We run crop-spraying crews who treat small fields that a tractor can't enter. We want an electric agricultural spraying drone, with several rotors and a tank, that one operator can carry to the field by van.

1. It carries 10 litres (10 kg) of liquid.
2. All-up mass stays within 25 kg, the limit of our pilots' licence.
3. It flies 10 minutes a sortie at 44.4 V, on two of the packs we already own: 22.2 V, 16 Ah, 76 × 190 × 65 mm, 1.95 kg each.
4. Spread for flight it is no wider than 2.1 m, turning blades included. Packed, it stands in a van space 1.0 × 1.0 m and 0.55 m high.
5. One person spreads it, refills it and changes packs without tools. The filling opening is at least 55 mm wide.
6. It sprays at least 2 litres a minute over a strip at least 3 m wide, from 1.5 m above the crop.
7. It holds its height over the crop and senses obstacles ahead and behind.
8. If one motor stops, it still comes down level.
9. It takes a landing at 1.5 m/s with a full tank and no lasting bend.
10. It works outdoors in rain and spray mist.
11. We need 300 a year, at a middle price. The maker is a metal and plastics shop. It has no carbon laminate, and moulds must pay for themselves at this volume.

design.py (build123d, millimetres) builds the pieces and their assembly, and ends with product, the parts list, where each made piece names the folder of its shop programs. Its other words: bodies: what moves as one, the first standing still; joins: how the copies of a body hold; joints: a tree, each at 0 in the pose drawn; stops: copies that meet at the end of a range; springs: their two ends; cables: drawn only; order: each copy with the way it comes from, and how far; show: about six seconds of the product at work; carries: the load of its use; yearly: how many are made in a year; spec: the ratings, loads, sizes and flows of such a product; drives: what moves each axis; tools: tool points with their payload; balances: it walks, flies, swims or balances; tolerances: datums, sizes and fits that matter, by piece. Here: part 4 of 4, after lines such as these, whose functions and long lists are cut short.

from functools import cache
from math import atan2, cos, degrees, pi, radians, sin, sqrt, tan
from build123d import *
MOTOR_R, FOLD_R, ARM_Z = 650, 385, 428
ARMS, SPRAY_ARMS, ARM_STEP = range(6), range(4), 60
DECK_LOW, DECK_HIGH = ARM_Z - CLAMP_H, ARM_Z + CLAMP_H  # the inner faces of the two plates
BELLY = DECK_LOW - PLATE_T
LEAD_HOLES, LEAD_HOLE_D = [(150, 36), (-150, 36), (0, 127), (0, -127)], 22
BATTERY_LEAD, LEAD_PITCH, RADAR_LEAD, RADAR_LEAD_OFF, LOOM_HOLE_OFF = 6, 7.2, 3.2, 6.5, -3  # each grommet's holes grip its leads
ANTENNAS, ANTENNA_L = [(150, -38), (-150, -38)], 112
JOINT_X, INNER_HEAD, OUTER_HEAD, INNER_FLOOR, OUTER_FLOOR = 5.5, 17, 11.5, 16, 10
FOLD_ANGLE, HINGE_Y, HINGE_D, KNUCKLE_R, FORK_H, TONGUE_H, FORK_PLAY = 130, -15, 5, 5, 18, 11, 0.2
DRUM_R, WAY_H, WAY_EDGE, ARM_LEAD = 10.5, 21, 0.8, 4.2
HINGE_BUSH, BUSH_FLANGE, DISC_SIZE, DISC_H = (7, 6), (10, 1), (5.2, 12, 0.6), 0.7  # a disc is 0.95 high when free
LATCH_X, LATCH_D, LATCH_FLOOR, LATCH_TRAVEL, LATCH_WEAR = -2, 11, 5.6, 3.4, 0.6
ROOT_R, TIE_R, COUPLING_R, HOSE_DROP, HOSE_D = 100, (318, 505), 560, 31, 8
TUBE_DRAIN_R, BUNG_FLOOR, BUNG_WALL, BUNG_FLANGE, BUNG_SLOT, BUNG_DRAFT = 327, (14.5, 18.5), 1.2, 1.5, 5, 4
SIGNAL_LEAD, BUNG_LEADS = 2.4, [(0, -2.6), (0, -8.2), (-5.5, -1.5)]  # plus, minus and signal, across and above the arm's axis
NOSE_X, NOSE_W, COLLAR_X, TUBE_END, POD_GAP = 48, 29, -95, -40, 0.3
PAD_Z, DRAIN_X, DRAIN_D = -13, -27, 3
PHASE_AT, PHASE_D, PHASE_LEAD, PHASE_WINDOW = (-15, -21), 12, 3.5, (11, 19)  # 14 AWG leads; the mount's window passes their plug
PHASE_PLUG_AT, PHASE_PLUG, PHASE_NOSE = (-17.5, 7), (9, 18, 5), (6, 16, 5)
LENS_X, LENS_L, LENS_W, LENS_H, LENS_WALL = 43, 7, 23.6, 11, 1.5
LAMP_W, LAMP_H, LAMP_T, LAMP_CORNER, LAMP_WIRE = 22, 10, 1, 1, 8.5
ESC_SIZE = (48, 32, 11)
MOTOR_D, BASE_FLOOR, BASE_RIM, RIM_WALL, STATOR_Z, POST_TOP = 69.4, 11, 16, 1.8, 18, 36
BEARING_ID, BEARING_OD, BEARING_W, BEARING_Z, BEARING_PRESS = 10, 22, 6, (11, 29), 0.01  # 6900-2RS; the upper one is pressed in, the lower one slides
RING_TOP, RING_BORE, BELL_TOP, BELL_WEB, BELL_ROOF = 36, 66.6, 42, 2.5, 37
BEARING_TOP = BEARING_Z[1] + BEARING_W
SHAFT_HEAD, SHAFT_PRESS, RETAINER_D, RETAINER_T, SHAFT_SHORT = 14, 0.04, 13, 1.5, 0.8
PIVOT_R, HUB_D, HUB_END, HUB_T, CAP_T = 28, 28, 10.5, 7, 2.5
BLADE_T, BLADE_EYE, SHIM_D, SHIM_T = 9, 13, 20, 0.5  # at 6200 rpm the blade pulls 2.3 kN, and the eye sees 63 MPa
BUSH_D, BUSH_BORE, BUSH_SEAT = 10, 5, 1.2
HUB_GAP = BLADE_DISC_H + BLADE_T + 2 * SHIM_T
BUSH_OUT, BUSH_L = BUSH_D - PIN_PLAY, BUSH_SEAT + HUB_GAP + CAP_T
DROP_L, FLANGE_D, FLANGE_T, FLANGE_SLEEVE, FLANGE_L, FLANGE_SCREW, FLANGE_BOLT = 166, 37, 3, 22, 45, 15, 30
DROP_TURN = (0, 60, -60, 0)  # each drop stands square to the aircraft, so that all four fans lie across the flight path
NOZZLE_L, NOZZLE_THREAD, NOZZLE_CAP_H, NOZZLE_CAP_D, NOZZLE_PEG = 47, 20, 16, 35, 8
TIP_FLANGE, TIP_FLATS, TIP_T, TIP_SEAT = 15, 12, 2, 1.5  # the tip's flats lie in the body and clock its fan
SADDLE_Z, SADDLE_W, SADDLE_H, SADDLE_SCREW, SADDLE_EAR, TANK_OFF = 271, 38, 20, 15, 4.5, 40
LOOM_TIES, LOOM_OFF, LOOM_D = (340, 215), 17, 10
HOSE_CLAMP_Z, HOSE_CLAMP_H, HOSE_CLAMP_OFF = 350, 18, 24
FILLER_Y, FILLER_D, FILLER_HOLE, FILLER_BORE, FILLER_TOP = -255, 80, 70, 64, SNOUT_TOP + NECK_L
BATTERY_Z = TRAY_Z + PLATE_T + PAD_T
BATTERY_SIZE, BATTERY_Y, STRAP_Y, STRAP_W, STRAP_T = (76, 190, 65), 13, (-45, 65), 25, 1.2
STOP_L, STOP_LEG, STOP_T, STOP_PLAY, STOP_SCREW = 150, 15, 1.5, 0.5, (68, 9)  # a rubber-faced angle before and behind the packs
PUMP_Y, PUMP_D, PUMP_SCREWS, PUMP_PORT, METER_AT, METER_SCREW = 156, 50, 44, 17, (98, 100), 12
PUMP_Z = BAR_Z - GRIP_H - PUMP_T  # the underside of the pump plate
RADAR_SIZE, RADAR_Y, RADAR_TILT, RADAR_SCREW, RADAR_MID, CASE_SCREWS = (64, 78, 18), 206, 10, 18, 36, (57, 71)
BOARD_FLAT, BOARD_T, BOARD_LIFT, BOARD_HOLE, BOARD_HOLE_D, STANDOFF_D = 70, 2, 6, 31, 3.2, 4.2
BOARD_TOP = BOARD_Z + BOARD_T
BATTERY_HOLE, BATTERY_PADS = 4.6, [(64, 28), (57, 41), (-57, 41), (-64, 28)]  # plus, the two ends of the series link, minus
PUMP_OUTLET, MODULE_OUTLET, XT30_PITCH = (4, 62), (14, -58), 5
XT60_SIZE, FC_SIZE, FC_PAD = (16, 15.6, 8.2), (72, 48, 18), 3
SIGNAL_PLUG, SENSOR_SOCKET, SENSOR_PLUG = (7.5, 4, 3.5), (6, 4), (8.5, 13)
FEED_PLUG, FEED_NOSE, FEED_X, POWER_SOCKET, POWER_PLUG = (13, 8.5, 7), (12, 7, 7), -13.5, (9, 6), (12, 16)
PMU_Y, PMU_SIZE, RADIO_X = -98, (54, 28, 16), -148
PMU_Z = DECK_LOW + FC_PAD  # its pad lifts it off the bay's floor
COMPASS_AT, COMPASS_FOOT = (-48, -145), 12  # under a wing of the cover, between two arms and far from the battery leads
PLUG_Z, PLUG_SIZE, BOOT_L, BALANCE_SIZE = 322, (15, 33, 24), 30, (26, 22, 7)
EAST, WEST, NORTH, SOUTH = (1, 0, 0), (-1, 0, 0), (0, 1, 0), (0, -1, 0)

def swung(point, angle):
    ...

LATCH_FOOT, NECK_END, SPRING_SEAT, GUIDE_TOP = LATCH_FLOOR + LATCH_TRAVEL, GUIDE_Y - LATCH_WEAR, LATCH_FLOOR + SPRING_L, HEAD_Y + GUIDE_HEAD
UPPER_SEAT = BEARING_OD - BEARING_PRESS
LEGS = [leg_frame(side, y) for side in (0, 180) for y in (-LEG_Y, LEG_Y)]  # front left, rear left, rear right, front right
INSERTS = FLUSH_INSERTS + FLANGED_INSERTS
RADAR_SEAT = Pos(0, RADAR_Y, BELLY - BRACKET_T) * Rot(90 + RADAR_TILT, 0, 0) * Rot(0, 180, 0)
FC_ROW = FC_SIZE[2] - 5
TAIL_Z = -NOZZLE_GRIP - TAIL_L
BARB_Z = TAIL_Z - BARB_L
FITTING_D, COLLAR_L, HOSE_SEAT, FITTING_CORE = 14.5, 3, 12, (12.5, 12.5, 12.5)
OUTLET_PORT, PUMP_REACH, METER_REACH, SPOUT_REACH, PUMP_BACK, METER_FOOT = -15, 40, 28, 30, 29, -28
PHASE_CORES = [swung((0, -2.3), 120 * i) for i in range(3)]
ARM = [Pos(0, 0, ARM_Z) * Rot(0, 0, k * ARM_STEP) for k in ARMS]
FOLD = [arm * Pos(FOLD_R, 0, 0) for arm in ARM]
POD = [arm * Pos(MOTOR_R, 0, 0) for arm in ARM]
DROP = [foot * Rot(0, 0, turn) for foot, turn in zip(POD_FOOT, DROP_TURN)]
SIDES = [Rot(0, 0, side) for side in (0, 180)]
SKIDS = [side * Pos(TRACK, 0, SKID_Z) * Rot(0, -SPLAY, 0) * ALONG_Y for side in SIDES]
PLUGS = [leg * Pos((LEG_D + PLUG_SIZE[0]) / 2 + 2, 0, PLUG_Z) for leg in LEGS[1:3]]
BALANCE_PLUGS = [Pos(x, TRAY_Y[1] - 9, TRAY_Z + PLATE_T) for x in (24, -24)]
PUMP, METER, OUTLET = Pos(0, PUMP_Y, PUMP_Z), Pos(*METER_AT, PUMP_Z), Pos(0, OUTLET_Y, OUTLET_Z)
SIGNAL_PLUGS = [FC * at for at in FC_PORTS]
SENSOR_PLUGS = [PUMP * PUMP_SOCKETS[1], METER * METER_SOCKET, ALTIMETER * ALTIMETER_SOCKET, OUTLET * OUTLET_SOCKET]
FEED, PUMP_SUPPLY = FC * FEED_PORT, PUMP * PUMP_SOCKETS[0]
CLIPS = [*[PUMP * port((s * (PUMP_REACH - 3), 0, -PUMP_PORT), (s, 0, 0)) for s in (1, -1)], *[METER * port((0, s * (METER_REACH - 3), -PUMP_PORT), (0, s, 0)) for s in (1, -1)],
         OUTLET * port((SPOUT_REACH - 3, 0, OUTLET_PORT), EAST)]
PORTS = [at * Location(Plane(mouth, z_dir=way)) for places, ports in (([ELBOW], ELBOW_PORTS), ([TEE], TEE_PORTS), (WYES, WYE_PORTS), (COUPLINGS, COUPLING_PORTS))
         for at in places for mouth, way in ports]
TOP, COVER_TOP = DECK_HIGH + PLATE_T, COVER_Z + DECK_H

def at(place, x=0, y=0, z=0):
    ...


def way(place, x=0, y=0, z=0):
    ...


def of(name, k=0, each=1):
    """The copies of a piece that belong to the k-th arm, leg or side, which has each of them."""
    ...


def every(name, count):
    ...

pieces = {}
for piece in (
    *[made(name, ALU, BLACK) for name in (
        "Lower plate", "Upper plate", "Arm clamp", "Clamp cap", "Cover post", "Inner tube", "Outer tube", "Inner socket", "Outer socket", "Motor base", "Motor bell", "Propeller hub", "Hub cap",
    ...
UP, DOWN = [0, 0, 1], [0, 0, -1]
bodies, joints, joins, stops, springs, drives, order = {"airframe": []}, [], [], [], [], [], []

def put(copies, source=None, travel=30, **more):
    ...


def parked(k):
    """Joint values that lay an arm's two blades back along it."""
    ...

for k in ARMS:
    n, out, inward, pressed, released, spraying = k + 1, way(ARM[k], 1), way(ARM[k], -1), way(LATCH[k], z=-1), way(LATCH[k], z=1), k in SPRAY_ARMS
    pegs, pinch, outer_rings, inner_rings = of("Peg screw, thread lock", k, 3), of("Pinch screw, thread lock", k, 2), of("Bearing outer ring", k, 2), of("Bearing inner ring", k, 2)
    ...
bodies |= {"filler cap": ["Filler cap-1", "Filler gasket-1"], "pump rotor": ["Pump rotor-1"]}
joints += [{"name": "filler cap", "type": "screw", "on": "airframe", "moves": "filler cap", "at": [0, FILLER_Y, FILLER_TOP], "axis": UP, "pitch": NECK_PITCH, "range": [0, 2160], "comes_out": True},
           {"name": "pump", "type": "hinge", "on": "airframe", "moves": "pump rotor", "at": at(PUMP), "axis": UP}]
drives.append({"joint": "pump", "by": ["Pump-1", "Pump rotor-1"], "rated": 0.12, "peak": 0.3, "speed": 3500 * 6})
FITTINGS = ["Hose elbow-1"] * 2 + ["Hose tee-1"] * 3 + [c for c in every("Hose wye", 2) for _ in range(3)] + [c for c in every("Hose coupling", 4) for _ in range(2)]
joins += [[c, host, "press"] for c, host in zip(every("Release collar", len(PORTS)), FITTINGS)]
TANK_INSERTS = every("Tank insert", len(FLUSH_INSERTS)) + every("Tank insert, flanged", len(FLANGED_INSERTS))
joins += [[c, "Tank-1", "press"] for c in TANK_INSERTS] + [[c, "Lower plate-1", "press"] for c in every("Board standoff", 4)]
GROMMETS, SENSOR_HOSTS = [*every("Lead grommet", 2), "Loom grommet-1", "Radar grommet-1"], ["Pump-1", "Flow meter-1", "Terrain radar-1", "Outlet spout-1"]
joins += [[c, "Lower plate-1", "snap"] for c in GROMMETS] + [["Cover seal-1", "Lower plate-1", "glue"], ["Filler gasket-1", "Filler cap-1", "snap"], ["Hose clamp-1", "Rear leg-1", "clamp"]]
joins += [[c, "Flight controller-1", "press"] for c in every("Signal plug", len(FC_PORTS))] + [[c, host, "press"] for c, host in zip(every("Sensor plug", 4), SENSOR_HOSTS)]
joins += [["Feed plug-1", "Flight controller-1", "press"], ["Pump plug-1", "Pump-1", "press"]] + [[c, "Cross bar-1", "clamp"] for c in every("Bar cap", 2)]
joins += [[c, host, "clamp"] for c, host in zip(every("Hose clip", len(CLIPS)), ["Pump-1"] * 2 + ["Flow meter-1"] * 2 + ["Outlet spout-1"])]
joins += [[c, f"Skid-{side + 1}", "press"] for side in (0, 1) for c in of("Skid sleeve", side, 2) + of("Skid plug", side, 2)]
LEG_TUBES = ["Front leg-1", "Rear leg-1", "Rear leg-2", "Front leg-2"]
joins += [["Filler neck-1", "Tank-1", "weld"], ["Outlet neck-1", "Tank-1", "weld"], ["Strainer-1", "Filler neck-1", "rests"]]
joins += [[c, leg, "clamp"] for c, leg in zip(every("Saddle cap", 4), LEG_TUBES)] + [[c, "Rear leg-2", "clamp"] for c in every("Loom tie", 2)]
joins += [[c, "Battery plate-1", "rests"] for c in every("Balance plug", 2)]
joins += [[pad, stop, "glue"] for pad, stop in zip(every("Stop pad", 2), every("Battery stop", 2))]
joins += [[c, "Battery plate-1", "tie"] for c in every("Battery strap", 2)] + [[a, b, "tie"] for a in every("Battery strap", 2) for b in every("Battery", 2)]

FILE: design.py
# the electronics stand on double-sided foam tape, and come off again: "glue"
joins += [[a, b, "glue"] for a, b in (("Damper pad-1", "Distribution board-1"), ("Flight controller-1", "Damper pad-1"), ("Module pad-1", "Lower plate-1"), ("Power module-1", "Module pad-1"),
                                      ("Battery pad-1", "Battery plate-1"), ("Radio receiver-1", "Upper plate-1"), ("Satellite antenna-1", "Upper plate-1"))]

for side in (0, 1):
    outward, inward, pair = way(LEGS[2 * side], 1), way(LEGS[2 * side], -1), (2 * side, 2 * side + 1)
    tees, bolts, nuts = of("Tee half", side, 4), of("Leg bolt", side, 6), of("Leg nut", side, 6)
    order += [
        {"group": f"gear {side + 1}", "steps": [
            put(of("Skid", side)), put(tees[1::2], inward), put([LEG_TUBES[i] for i in pair], outward), put(tees[::2], outward), put(bolts[:2] + bolts[3:5] + of("Tee bolt", side, 4), outward, 40),
            put(nuts[:2] + nuts[3:5] + of("Tee nut", side, 4), inward),
            *[put([c], way(SKIDS[side], z=end), 180) for name in ("Skid sleeve", "Skid plug") for c, end in zip(of(name, side, 2), (1, -1))],
            *([] if side else [put(["Hose clamp-1"], way(LEGS[1], z=1), 70)])]},
        {"group": f"radar {side + 1}", "steps": [
            put(of("Obstacle radar", side) + of("Radome", side) + of("Radar case screw", side, 4)), put(of("Radar bracket", side), way(SIDES[side] * RADAR_SEAT, z=-1)),
            put(of("Radar screw, thread lock", side, 2), way(SIDES[side] * RADAR_SEAT, z=-1))]}]
for name in dict.fromkeys(FITTINGS):
    order.append({"group": name.lower(), "steps": [put([name]), *[put([f"Release collar-{i + 1}"], way(PORTS[i], z=1), 10) for i, host in enumerate(FITTINGS) if host == name]]})
order += [
    {"group": "filler cap", "steps": [put(["Filler cap-1"]), put(["Filler gasket-1"], DOWN)]},
    # the spout is held toward the flow meter while its nut is tightened
    {"group": "outlet", "steps": [put(["Outlet spout-1", "Outlet cap-1"]), put(["Outlet seal-1"], UP), put(["Hose clip-5"], [1, 0, 0])]},
    {"group": "tank", "steps": [
        put(["Tank-1"]), put(["Filler neck-1"], UP), put(["Outlet neck-1"], DOWN), *[put([c], way(place, z=1), 20) for c, place in zip(TANK_INSERTS, INSERTS)],
        *[put(copies, way(leg, 1), 40) for i, leg in enumerate(LEGS) for copies in (of("Tank saddle", i), of("Tank screw, thread lock", i, 2))],
        # the straps are laid open under the battery plate before it is screwed down, and are buckled over the packs at the end
        put(["Battery plate-1"], UP, 50), put([*every("Battery stop", 2), "Battery pad-1"], UP), put(every("Stop washer", 4) + every("Stop pad", 2), UP), put(every("Battery plate screw, thread lock", 4), UP),
        put(["Terrain radar-1"], DOWN), put(["@outlet"], DOWN), put(every("Terrain radar screw, thread lock", 4), DOWN), put(["Strainer-1"], UP, 45), put(["@filler cap"], UP)]},
    {"group": "cross bar", "steps": [put(every("Bar block", 2)), put(["Cross bar-1"], UP), put(every("Bar cap", 2), UP), put(every("Pump plate bolt", 4), UP)]},
    {"group": "pump", "steps": [
        put(["Pump plate-1"]), put(["Pump-1", "Pump rotor-1"], DOWN, 60), put(every("Pump case screw", 4), [0, 1, 0]), put(["Flow meter-1", *every("Meter case screw", 4)], DOWN),
        put(every("Pump screw, thread lock", 4) + every("Meter screw", 2), UP), *[put(of("Hose clip", i), way(place, z=1), 10) for i, place in enumerate(CLIPS[:4])],
        put(["@cross bar"], UP), put(every("Pump plate nut", 4), DOWN)]},
    {"group": "board", "steps": [put(["Distribution board-1"]), put([*every("Motor socket", 6), *every("Arm fuse", 6), "Damper pad-1"], UP), put(["Flight controller-1"], UP)]},
    {"group": "upper plate", "steps": [put(["Upper plate-1"]), put([*every("Cover post", 3), "Radio receiver-1", "Satellite antenna-1"], UP), put(every("Post screw, thread lock", 3), DOWN)]},
    put(["Lower plate-1"]), put(every("Board standoff", 4), DOWN), put([*GROMMETS, "Cover seal-1", "Module pad-1"], UP, 10)]
for k in ARMS:
    order += [put(of("Arm clamp", k, 2), UP), put(of("Clamp screw, thread lock", k, 4), DOWN), put(of("Root pin", k), UP)]
for i in range(len(LEGS)):
    order += [put(of("Leg socket", i), DOWN), put(of("Spacer", i, 4), UP)]
for side in (0, 1):
    order += [put([f"@gear {side + 1}"], way(LEGS[2 * side], z=-1), 60), put(of("Leg bolt", side, 6)[2::3], way(LEGS[2 * side], 1), 40), put(of("Leg nut", side, 6)[2::3], way(LEGS[2 * side], -1), 15)]
for side in (0, 1):
    order += [put(of("Whip antenna", side), DOWN), put(of("Antenna nut", side), UP), put([f"@radar {side + 1}"], DOWN, 80), put(of("Bracket bolt", side, 2), DOWN), put(of("Bracket nut", side, 2), UP)]
order += [put(["@board", "Power module-1"], UP), put(every("Board screw, thread lock", 4), UP)]
for k in (0, 3, 1, 4, 2, 5):  # opposite arms in turn; each is laid on its dowel, clamped and plugged in before the next comes
    order += [put([f"@arm {k + 1}"], UP, 70), put(of("Clamp cap", k, 2), UP), put(of("Cap screw, thread lock", k, 4), UP), put(of("Motor plug", k), way(ARM[k], 1), 12)]
order += [*[put(of("Signal plug", i), way(place, z=1), 8) for i, place in enumerate(SIGNAL_PLUGS)], put(["Feed plug-1"], way(FEED, z=1), 10),
          put(["@upper plate"], UP, 40), put(every("Deck screw, thread lock", 24) + every("Spacer screw, thread lock", 16), UP), put(["@tank"], path=[[0, 0, -40], [0, -400, 0]])]
for i, leg in enumerate(LEGS):
    order += [put(of("Saddle cap", i), way(leg, 1)), put(of("Saddle screw, thread lock", i, 2), way(leg, 1))]
order += [
    put(every("Crush sleeve", 2), [0, 1, 0]), put(["@pump"], [0, 1, 0], 120), put(every("Bar bolt", 2), [0, 1, 0], 40), put(every("Bar washer", 2), [0, -1, 0], 15),
    put(every("Bar nut", 2), [0, -1, 0], 15), put(every("Loom tie", 2), in_place="tied"),
    *[put(of("Sensor plug", i), way(place, z=1), 8) for i, place in enumerate(SENSOR_PLUGS)], put(["Pump plug-1"], way(PUMP_SUPPLY, z=1), 10)]
for k in SPRAY_ARMS:
    order += [put(of("Drop flange", k), DOWN), put(of("Flange screw, thread lock", k, 3), DOWN, 55), put([f"@drop {k + 1}"], DOWN, 55),
              put(of("Drop bolt", k), way(DROP[k], y=1), 40), put(of("Drop nut", k), way(DROP[k], y=-1), 15)]
order += [
    *[put([f"@{name.lower()}"], DOWN) for name in dict.fromkeys(FITTINGS)],
    put(["Cover-1"], UP, 90), put(every("Cover washer", 3), UP), put([*every("Cover screw", 2), "Cover knob-1"], UP), *[put([f"@propeller {k + 1}"], UP) for k in ARMS], put(every("Hub screw, thread lock", 24), UP),
    *[put([c], path=[[0, 0, STOP_LEG], [0, 280, 0]]) for c in every("Battery", 2)], put(every("Battery strap", 2), in_place="wound"), put(every("Balance plug", 2), UP),
    *[put(of("Battery plug", side) + of("Plug boot", side, 2), way(PLUGS[side], 1)) for side in (0, 1)]]

# Each arm's leads are threaded from the pod to the root, plugs first, before the pod is closed, and are laid into the bung's slits; the order leaves leads and hoses out

# Supply rails
#   44.4 V, 85 A in hover, 300 A for seconds: two packs by 8 AWG leads and 160 A plugs (the isolators) to the distribution board, which links them in series
#     The motors' supply has no main fuse, whose opening would drop the aircraft; each arm has its own, and each speed controller limits its own current
#   44.4 V, 14 A in hover, 50 A at most, fused at 60 A: each arm's fuse and XT60 socket, by a twisted 12 AWG pair in the arm to its 80 A speed controller, by the phase plug and three 14 AWG leads to the stator
#   44.4 V, 1.5 A, fused at 4 A: the board's pump outlet, by the pump cable and its own 10 A plug to the pump's driver
#   12 V 2 A and 5 V 3 A, fused: power module to flight controller, by eight 22 AWG cores and the feed plug: two contacts a rail, three for the return (1.45 A, 5 A at most), one for the packs' voltage
#     The flight controller feeds receiver, satellite antenna, radars, flow meter and empty-tank sensor, and limits each port to 0.5 A, so that a wet sensor can't pull a rail down
#     All signal and sensor plugs have one pin-out (12 V, 5 V, return, two signals), and each unit takes its own pins: a plug in the wrong socket does no harm
#   5 V, 30 mA: each speed controller to its lamp board
#   Signals: flight controller to each speed controller and the pump; the radio disarms the motors
#   The packs are plain: the flight controller watches their voltage and lands, and the charger balances them
cables = []
WORLD, RED, BLACK_LEAD, HOSE = Pos(), "#d2281e plastic", "black rubber", "#d8c585 plastic"
FC_PORT = BOARD_TOP + FC_PAD + FC_ROW


def station(point, heading, place=WORLD, body="airframe"):
    return [body, at(place, *point), way(place, *heading)]


def cable(d, finish, *stations):
    cables.append({"d": d, "finish": finish, "through": [s if isinstance(s[0], str) else station(*s) for s in stations]})


def out_of(mouth, body="airframe"):
    """A hose's end, from its seat out along the z of a push-in port."""
    return [station((0, 0, z), UP, mouth, body) for z in (-HOSE_SEAT, COLLAR_L)]


def into(mouth, body="airframe"):
    return [station((0, 0, z), DOWN, mouth, body) for z in (COLLAR_L, -HOSE_SEAT)]


def from_controller(i):
    return station((0, 0, SIGNAL_PLUG[2]), UP, SIGNAL_PLUGS[i])


def to_controller(i):
    return station((0, 0, SIGNAL_PLUG[2]), DOWN, SIGNAL_PLUGS[i])


def to_sensor(i):
    return station((0, 0, SENSOR_PLUG[1]), DOWN, SENSOR_PLUGS[i])


def mouth_of(place, point, heading):
    return place * Location(Plane(point, z_dir=heading))


def loom(u, v):
    """A lead's place in the loom that runs from the rear grommet down the right rear leg, clear of the batteries' way out."""
    leg = [(at(LEGS[2], 0, -off, z), way(LEGS[2], z=-1)) for off, z in ((LOOM_OFF, LOOM_TIES[0]), (LOOM_OFF + 10, SADDLE_Z), (LOOM_OFF, LOOM_TIES[1]))]
    spine = [((0, LEAD_HOLES[2][1] + LOOM_HOLE_OFF, BELLY), DOWN), ((-40, 122, 384), WEST), *leg, ((-165, 97, 152), (0.87, 0, -0.5))]
    return [((1.5 * u, 100, FC_PORT - 2 + v), NORTH), *[(tuple(Plane(p, x_dir=NORTH, z_dir=heading).from_local_coords((v, u, 0))), heading) for p, heading in spine]]


def slack(arm, phase, radius=9, pitch=60, turns=3):
    """A lead's loose coils in the inner tube, which pay out 29 mm as the arm folds. The pair is twisted and coiled side by side, so that its fields cancel at the compass."""
    return [((ROOT_R + 52 + pitch * a / 360, *swung((radius, 0), phase + a - 90)), (pitch, *swung((0, radians(360) * radius), phase + a - 90)), arm) for a in range(0, 360 * turns + 1, 90)]


for k in ARMS:
    arm, plug_z, esc_top = f"arm {k + 1}", BOARD_TOP + 4 - ARM_Z, PAD_Z + ESC_SIZE[2]
    # over the fold the three lie in a flat braided sleeve, which pushes them back as the arm opens; it is not drawn
    for root, (d, finish, start, phase, z, (y, end)) in zip(BUNG_LEADS, (
            (ARM_LEAD, RED, ((BOARD_FLAT + 8, LEAD_PITCH / 2, plug_z), EAST, ARM[k]), -19, -0.3, (LEAD_PITCH / 2, -7.5)),
            (ARM_LEAD, BLACK_LEAD, ((BOARD_FLAT + 8, -LEAD_PITCH / 2, plug_z), EAST, ARM[k]), 19, 4, (-LEAD_PITCH / 2, -7.5)),
            (SIGNAL_LEAD, "white plastic", from_controller(k), -51, -3.8, (0, -3.5)))):
        cable(d, finish, start, *[((ROOT_R + x, *root), EAST, ARM[k]) for x in (0, BUNG_FLOOR[1])], *slack(ARM[k], phase), ((-INNER_FLOOR, 0, z), EAST, FOLD[k]), ((OUTER_FLOOR, 0, z), EAST, FOLD[k], arm),
              ((TUBE_END - 12, y, end + 2), EAST, POD[k], arm), ((-ESC_SIZE[0] / 2, y, end), EAST, POD[k], arm))
    # the phase leads lie in a service loop on the controller
    level, middle = esc_top + PHASE_PLUG[2] / 2, (PHASE_AT[1] + PHASE_PLUG_AT[1]) / 2
    for (u, v), lane in zip(PHASE_CORES, (1, -1, 0)):
        x, y, r = PHASE_AT[0] + u, PHASE_AT[1] + v, middle - PHASE_AT[1] + lane * PHASE_LEAD
        cable(PHASE_LEAD, BLACK_LEAD, *[(p, heading, POD[k], arm) for p, heading in (
            ((x, y, STATOR_Z - 3), DOWN), ((x, y, BASE_FLOOR + 1), DOWN), ((x + BASE_FLOOR + 1 - level, middle - r, level), EAST), ((r, middle, level), NORTH),
            ((0, middle + r, level), WEST), ((PHASE_PLUG_AT[0] + PHASE_PLUG[0] / 2, middle + r, level), WEST))])
    for finish, y in ((RED, LAMP_WIRE), (BLACK_LEAD, -LAMP_WIRE)):
        cable(1.2, finish, ((ESC_SIZE[0] / 2, y, -LENS_H / 2), EAST, POD[k], arm), ((LENS_X - LAMP_T, y, -LENS_H / 2), EAST, POD[k], arm))

for side, s in enumerate((1, -1)):
    for finish, up, pad in ((RED, 1, BATTERY_PADS[2 * side]), (BLACK_LEAD, -1, BATTERY_PADS[2 * side + 1])):
        (x, y, z), boot = at(PLUGS[side], z=up * LEAD_PITCH / 2), PLUG_SIZE[2] / 2 + BOOT_L
        hole = (LEAD_HOLES[side][0], LEAD_HOLES[side][1] - up * s * LEAD_PITCH / 2)
        cable(BATTERY_LEAD, finish, ((s * 38, BATTERY_Y + BATTERY_SIZE[1] / 2, 296 + 4 * up), NORTH), ((s * 105, 175, 304 + 4 * up), (s, 0, 0.15)), ((x, y + boot, z), SOUTH), ((x, y, z), SOUTH))
        cable(BATTERY_LEAD, finish, ((x, y, z), SOUTH), ((x, y - boot, z), SOUTH), ((s * 156 + 5 * up, 3.6 * up, 354), UP), ((*hole, BELLY), UP),
              ((s * 122, hole[1] + 1, DECK_LOW + 25), (-s, 0, 0)), ((pad[0] + s * 22, pad[1] / 2 + hole[1] / 2, BOARD_TOP + 21), (-s, 0, 0)), ((*pad, BOARD_TOP), DOWN))
    cable(2.4, RED, ((s * 24, BATTERY_Y + BATTERY_SIZE[1] / 2, BATTERY_Z + 28), NORTH), ((0, 0, BALANCE_SIZE[2]), DOWN, BALANCE_PLUGS[side]))
    cable(2.8, BLACK_LEAD, ((RADIO_X + 23, -8 + 16 * side, TOP + 8), EAST), ((-100, -12 + 24 * side, TOP + 8), EAST), ((-70, -30 + 20 * side, DECK_HIGH - 5), (0.6, -0.4, -0.6)),
          ((0, -48, DECK_LOW + 31), EAST) if s > 0 else ((-58, -30, DECK_LOW + 28), SOUTH), ((s * 95, -46, DECK_LOW + 27), (s, 0, 0)), ((s * 132, -38, DECK_LOW + 27), (s, 0, 0)),
          ((*ANTENNAS[side], BELLY + 7), DOWN))
    cable(RADAR_LEAD, BLACK_LEAD, from_controller(6 + side), ((0, s * 108, FC_PORT + 7), (0, s, 0)), ((0, s * (LEAD_HOLES[2][1] + RADAR_LEAD_OFF), BELLY), DOWN), ((0, s * 170, 386), (0, s, 0)),
          station((0, RADAR_MID - RADAR_SIZE[1] / 2, 8), NORTH, SIDES[side] * RADAR_SEAT))

cable(3.2, BLACK_LEAD, ((RADIO_X + 23, 0, TOP + 4), EAST), ((-62, 0, TOP + 12), EAST), to_controller(12))
cable(3.2, BLACK_LEAD, ((COMPASS_AT[0], COMPASS_AT[1] + 25, TOP + COMPASS_FOOT + 4), NORTH), ((-24, -38, TOP + 12), (0.4, 1, 0)), to_controller(13))
for finish, x in ((RED, MODULE_OUTLET[0] + XT30_PITCH / 2), (BLACK_LEAD, MODULE_OUTLET[0] - XT30_PITCH / 2)):
    cable(2.2, finish, ((x, MODULE_OUTLET[1], BOARD_TOP), UP), ((x, -66, BOARD_TOP + 8), SOUTH), ((x, PMU_Y + PMU_SIZE[1] / 2, PMU_Z + 13), SOUTH))
cable(5.5, BLACK_LEAD, ((FEED_X, PMU_Y + PMU_SIZE[1] / 2, PMU_Z + 12), NORTH), station((0, 0, FEED_PLUG[2]), DOWN, FEED))
cable(4.5, BLACK_LEAD, ((*PUMP_OUTLET, BOARD_TOP), UP), ((2, 80, FC_PORT), NORTH), *loom(0, 2.4), station((0, 0, POWER_PLUG[1]), DOWN, PUMP_SUPPLY))
for i, (d, (u, v), run) in enumerate((
        (2.4, (3.5, 1.6), []), (2.8, (2.9, -1.2), [((-100, 100, PUMP_Z - 6), EAST)]), (2.8, (0, -3.3), [((-105, 84, PUMP_Z - 3), (0.7, -0.7, -0.1))]),
        (2.8, (-2.9, -1.2), [((-105, 89, PUMP_Z - 8), (0.7, -0.7, -0.1))]))):  # pump signal, flow meter, terrain radar, empty-tank sensor
    cable(d, BLACK_LEAD, from_controller(8 + i), *loom(u, v), *run, to_sensor(i))

cable(HOSE_D, HOSE, *out_of(mouth_of(OUTLET, (SPOUT_REACH, 0, OUTLET_PORT), EAST)), *into(mouth_of(METER, (0, -METER_REACH, -PUMP_PORT), SOUTH)))
cable(HOSE_D, HOSE, out_of(mouth_of(METER, (0, METER_REACH, -PUMP_PORT), NORTH))[0], into(PORTS[0])[1])
cable(HOSE_D, HOSE, *out_of(PORTS[1]), *into(mouth_of(PUMP, (PUMP_REACH, 0, -PUMP_PORT), EAST)))
cable(HOSE_D, HOSE, *out_of(mouth_of(PUMP, (-PUMP_REACH, 0, -PUMP_PORT), WEST)), *into(PORTS[2]))
cable(HOSE_D, HOSE, *out_of(PORTS[3]), ((-135, 245, 98), (-1, 0, 0.1)), ((-200, 190, 112), (0, -1, 0.5)), *into(PORTS[8]))
cable(HOSE_D, HOSE, *out_of(PORTS[4]), ((-20, 85, 62), (1, -0.2, -0.1)), ((130, 110, 62), (1, 0.2, 0.2)), ((205, 128, 110), (0, 0, 1)), *into(PORTS[5]))
for k, i, s in ((0, 6, 1), (1, 7, 1), (2, 10, -1), (3, 9, -1)):
    rise = ([((s * 140, 116, 280), (-0.35 * s, -0.2, 1)), (at(LEGS[1 if s > 0 else 2], -HOSE_CLAMP_OFF, 0, HOSE_CLAMP_Z), SOUTH), ((s * 165, -8, 378), (s, -0.2, 0.25))] if k % 3 == 0 else
            [((s * 138, 150, 285), (-0.3 * s, 0.2, 1)), ((s * 122, 205, 380), (0.2 * s, 0.8, 0.6))])
    arm = f"arm {k + 1}"
    cable(HOSE_D, HOSE, *out_of(PORTS[i]), *rise, ((TIE_R[0], 0, -HOSE_DROP), EAST, ARM[k]), ((TIE_R[1], 0, -HOSE_DROP), EAST, ARM[k], arm), *into(PORTS[11 + 2 * k], arm))
    cable(HOSE_D, HOSE, *out_of(PORTS[12 + 2 * k], arm), ((*swung((-28, 0), -0.6 * DROP_TURN[k]), 36), (*swung((0.7, 0), -DROP_TURN[k]), 1), DROP[k], arm),
          ((-8.5, 0, 78), (0.36, 0, 1), DROP[k], arm), ((0, 0, 116), UP, DROP[k], arm), ((0, 0, DROP_L + TAIL_Z - 2), UP, DROP[k], arm))


def spin(turns):
    return {f"rotor {k + 1}": 360 * turns * (-1) ** k for k in ARMS}


FOLDED_BLADES = {name: value + spin(7).get(name, 0) for k in ARMS for name, value in parked(k).items()}
product = {
    "name": "Six-rotor agricultural spraying drone, 10 litres", "yearly": 300, "balances": True,
    "pieces": pieces, "bodies": bodies, "joins": joins, "joints": joints, "stops": stops, "springs": springs, "drives": drives, "cables": cables, "order": order,
    "tools": [{"on": "Tank-1", "at": [0, -15, 200], "payload_kg": 10}],
    "carries": [{"on": ["Tank-1"], "newtons": 100}],
    "tolerances": {
        "Motor shaft": {"features": [{"at": [BEARING_ID / 2, 0, STATOR_Z], "size": "js6"}, {"at": [(BEARING_ID + SHAFT_PRESS) / 2, 0, RING_TOP], "size": "js6"}]},
        "Motor bell": {"features": [{"at": [BEARING_ID / 2, 0, RING_TOP], "size": "JS6"}]},
        "Motor base": {"features": [{"at": [BEARING_OD / 2, 0, BASE_RIM], "size": "H7"}, {"at": [UPPER_SEAT / 2, 0, BEARING_TOP - BEARING_W / 2], "size": "JS6"}]},
        # the room of the blade's spring, and the bush's end flush with the cap
        "Propeller hub": {"datums": [[SHAFT_HEAD / 2 + 4, 0, HUB_T + HUB_GAP]], "features": [{"at": [PIVOT_R + 8, 0, HUB_T], "place": 0.03}, {"at": [PIVOT_R + 4, 0, HUB_T - BUSH_SEAT], "place": 0.03}]},
        "Blade bush": {"datums": [[4, 0, 0]], "features": [{"at": [4, 0, BUSH_L], "place": 0.03}]},
        **{f"{hand} propeller blade": {"datums": [[-7, 0, BLADE_T / 2]], "features": [{"at": [-7, 0, -BLADE_T / 2], "place": 0.1}]} for hand in ("CCW", "CW")},
        "Inner socket": {"datums": [[JOINT_X, 0, FORK_H - 2]], "features": [{"at": [LATCH_X, LATCH_FOOT, 0], "d": LATCH_D, "size": "H7", "position": 0.04}]},
        "Outer socket": {"datums": [[JOINT_X, 0, FORK_H - 2]], "features": [{"at": [0, HINGE_Y, 0], "d": HINGE_BUSH[0], "size": "H7", "position": 0.04}]}},
    "show": [{"move": spin(1), "seconds": 0.8}, {"light": True, "seconds": 0.1}, {"move": {**spin(7), "pump": 2160}, "seconds": 2.4, "steady": True},
             {"move": FOLDED_BLADES, "seconds": 1}, {"move": {f"latch {k + 1}": LATCH_TRAVEL for k in ARMS}, "seconds": 0.3},
             {"move": {f"fold {k + 1}": FOLD_ANGLE for k in ARMS}, "seconds": 1.5}],
    "spec": {"grams": 14800, "volts": 44.4, "watts": 3100, "run_hours": 0.17, "use": "outdoor, wet",
             "loads": [{"on": "Motor base-1", "newtons": 110, "way": UP}], "flows": [
        {"of": "water", "bar": 0.02, "in": [0, FILLER_Y, FILLER_TOP - 4], "out": at(OUTLET, SPOUT_REACH - 3, 0, OUTLET_PORT), "bore": 6},
        {"of": "water", "bar": 3.5, "in": at(DROP[0], z=DROP_L + BARB_Z + 2), "out": at(DROP[0], z=DROP_L + NOZZLE_L - TIP_SEAT + 7.5), "bore": 1}]},
}
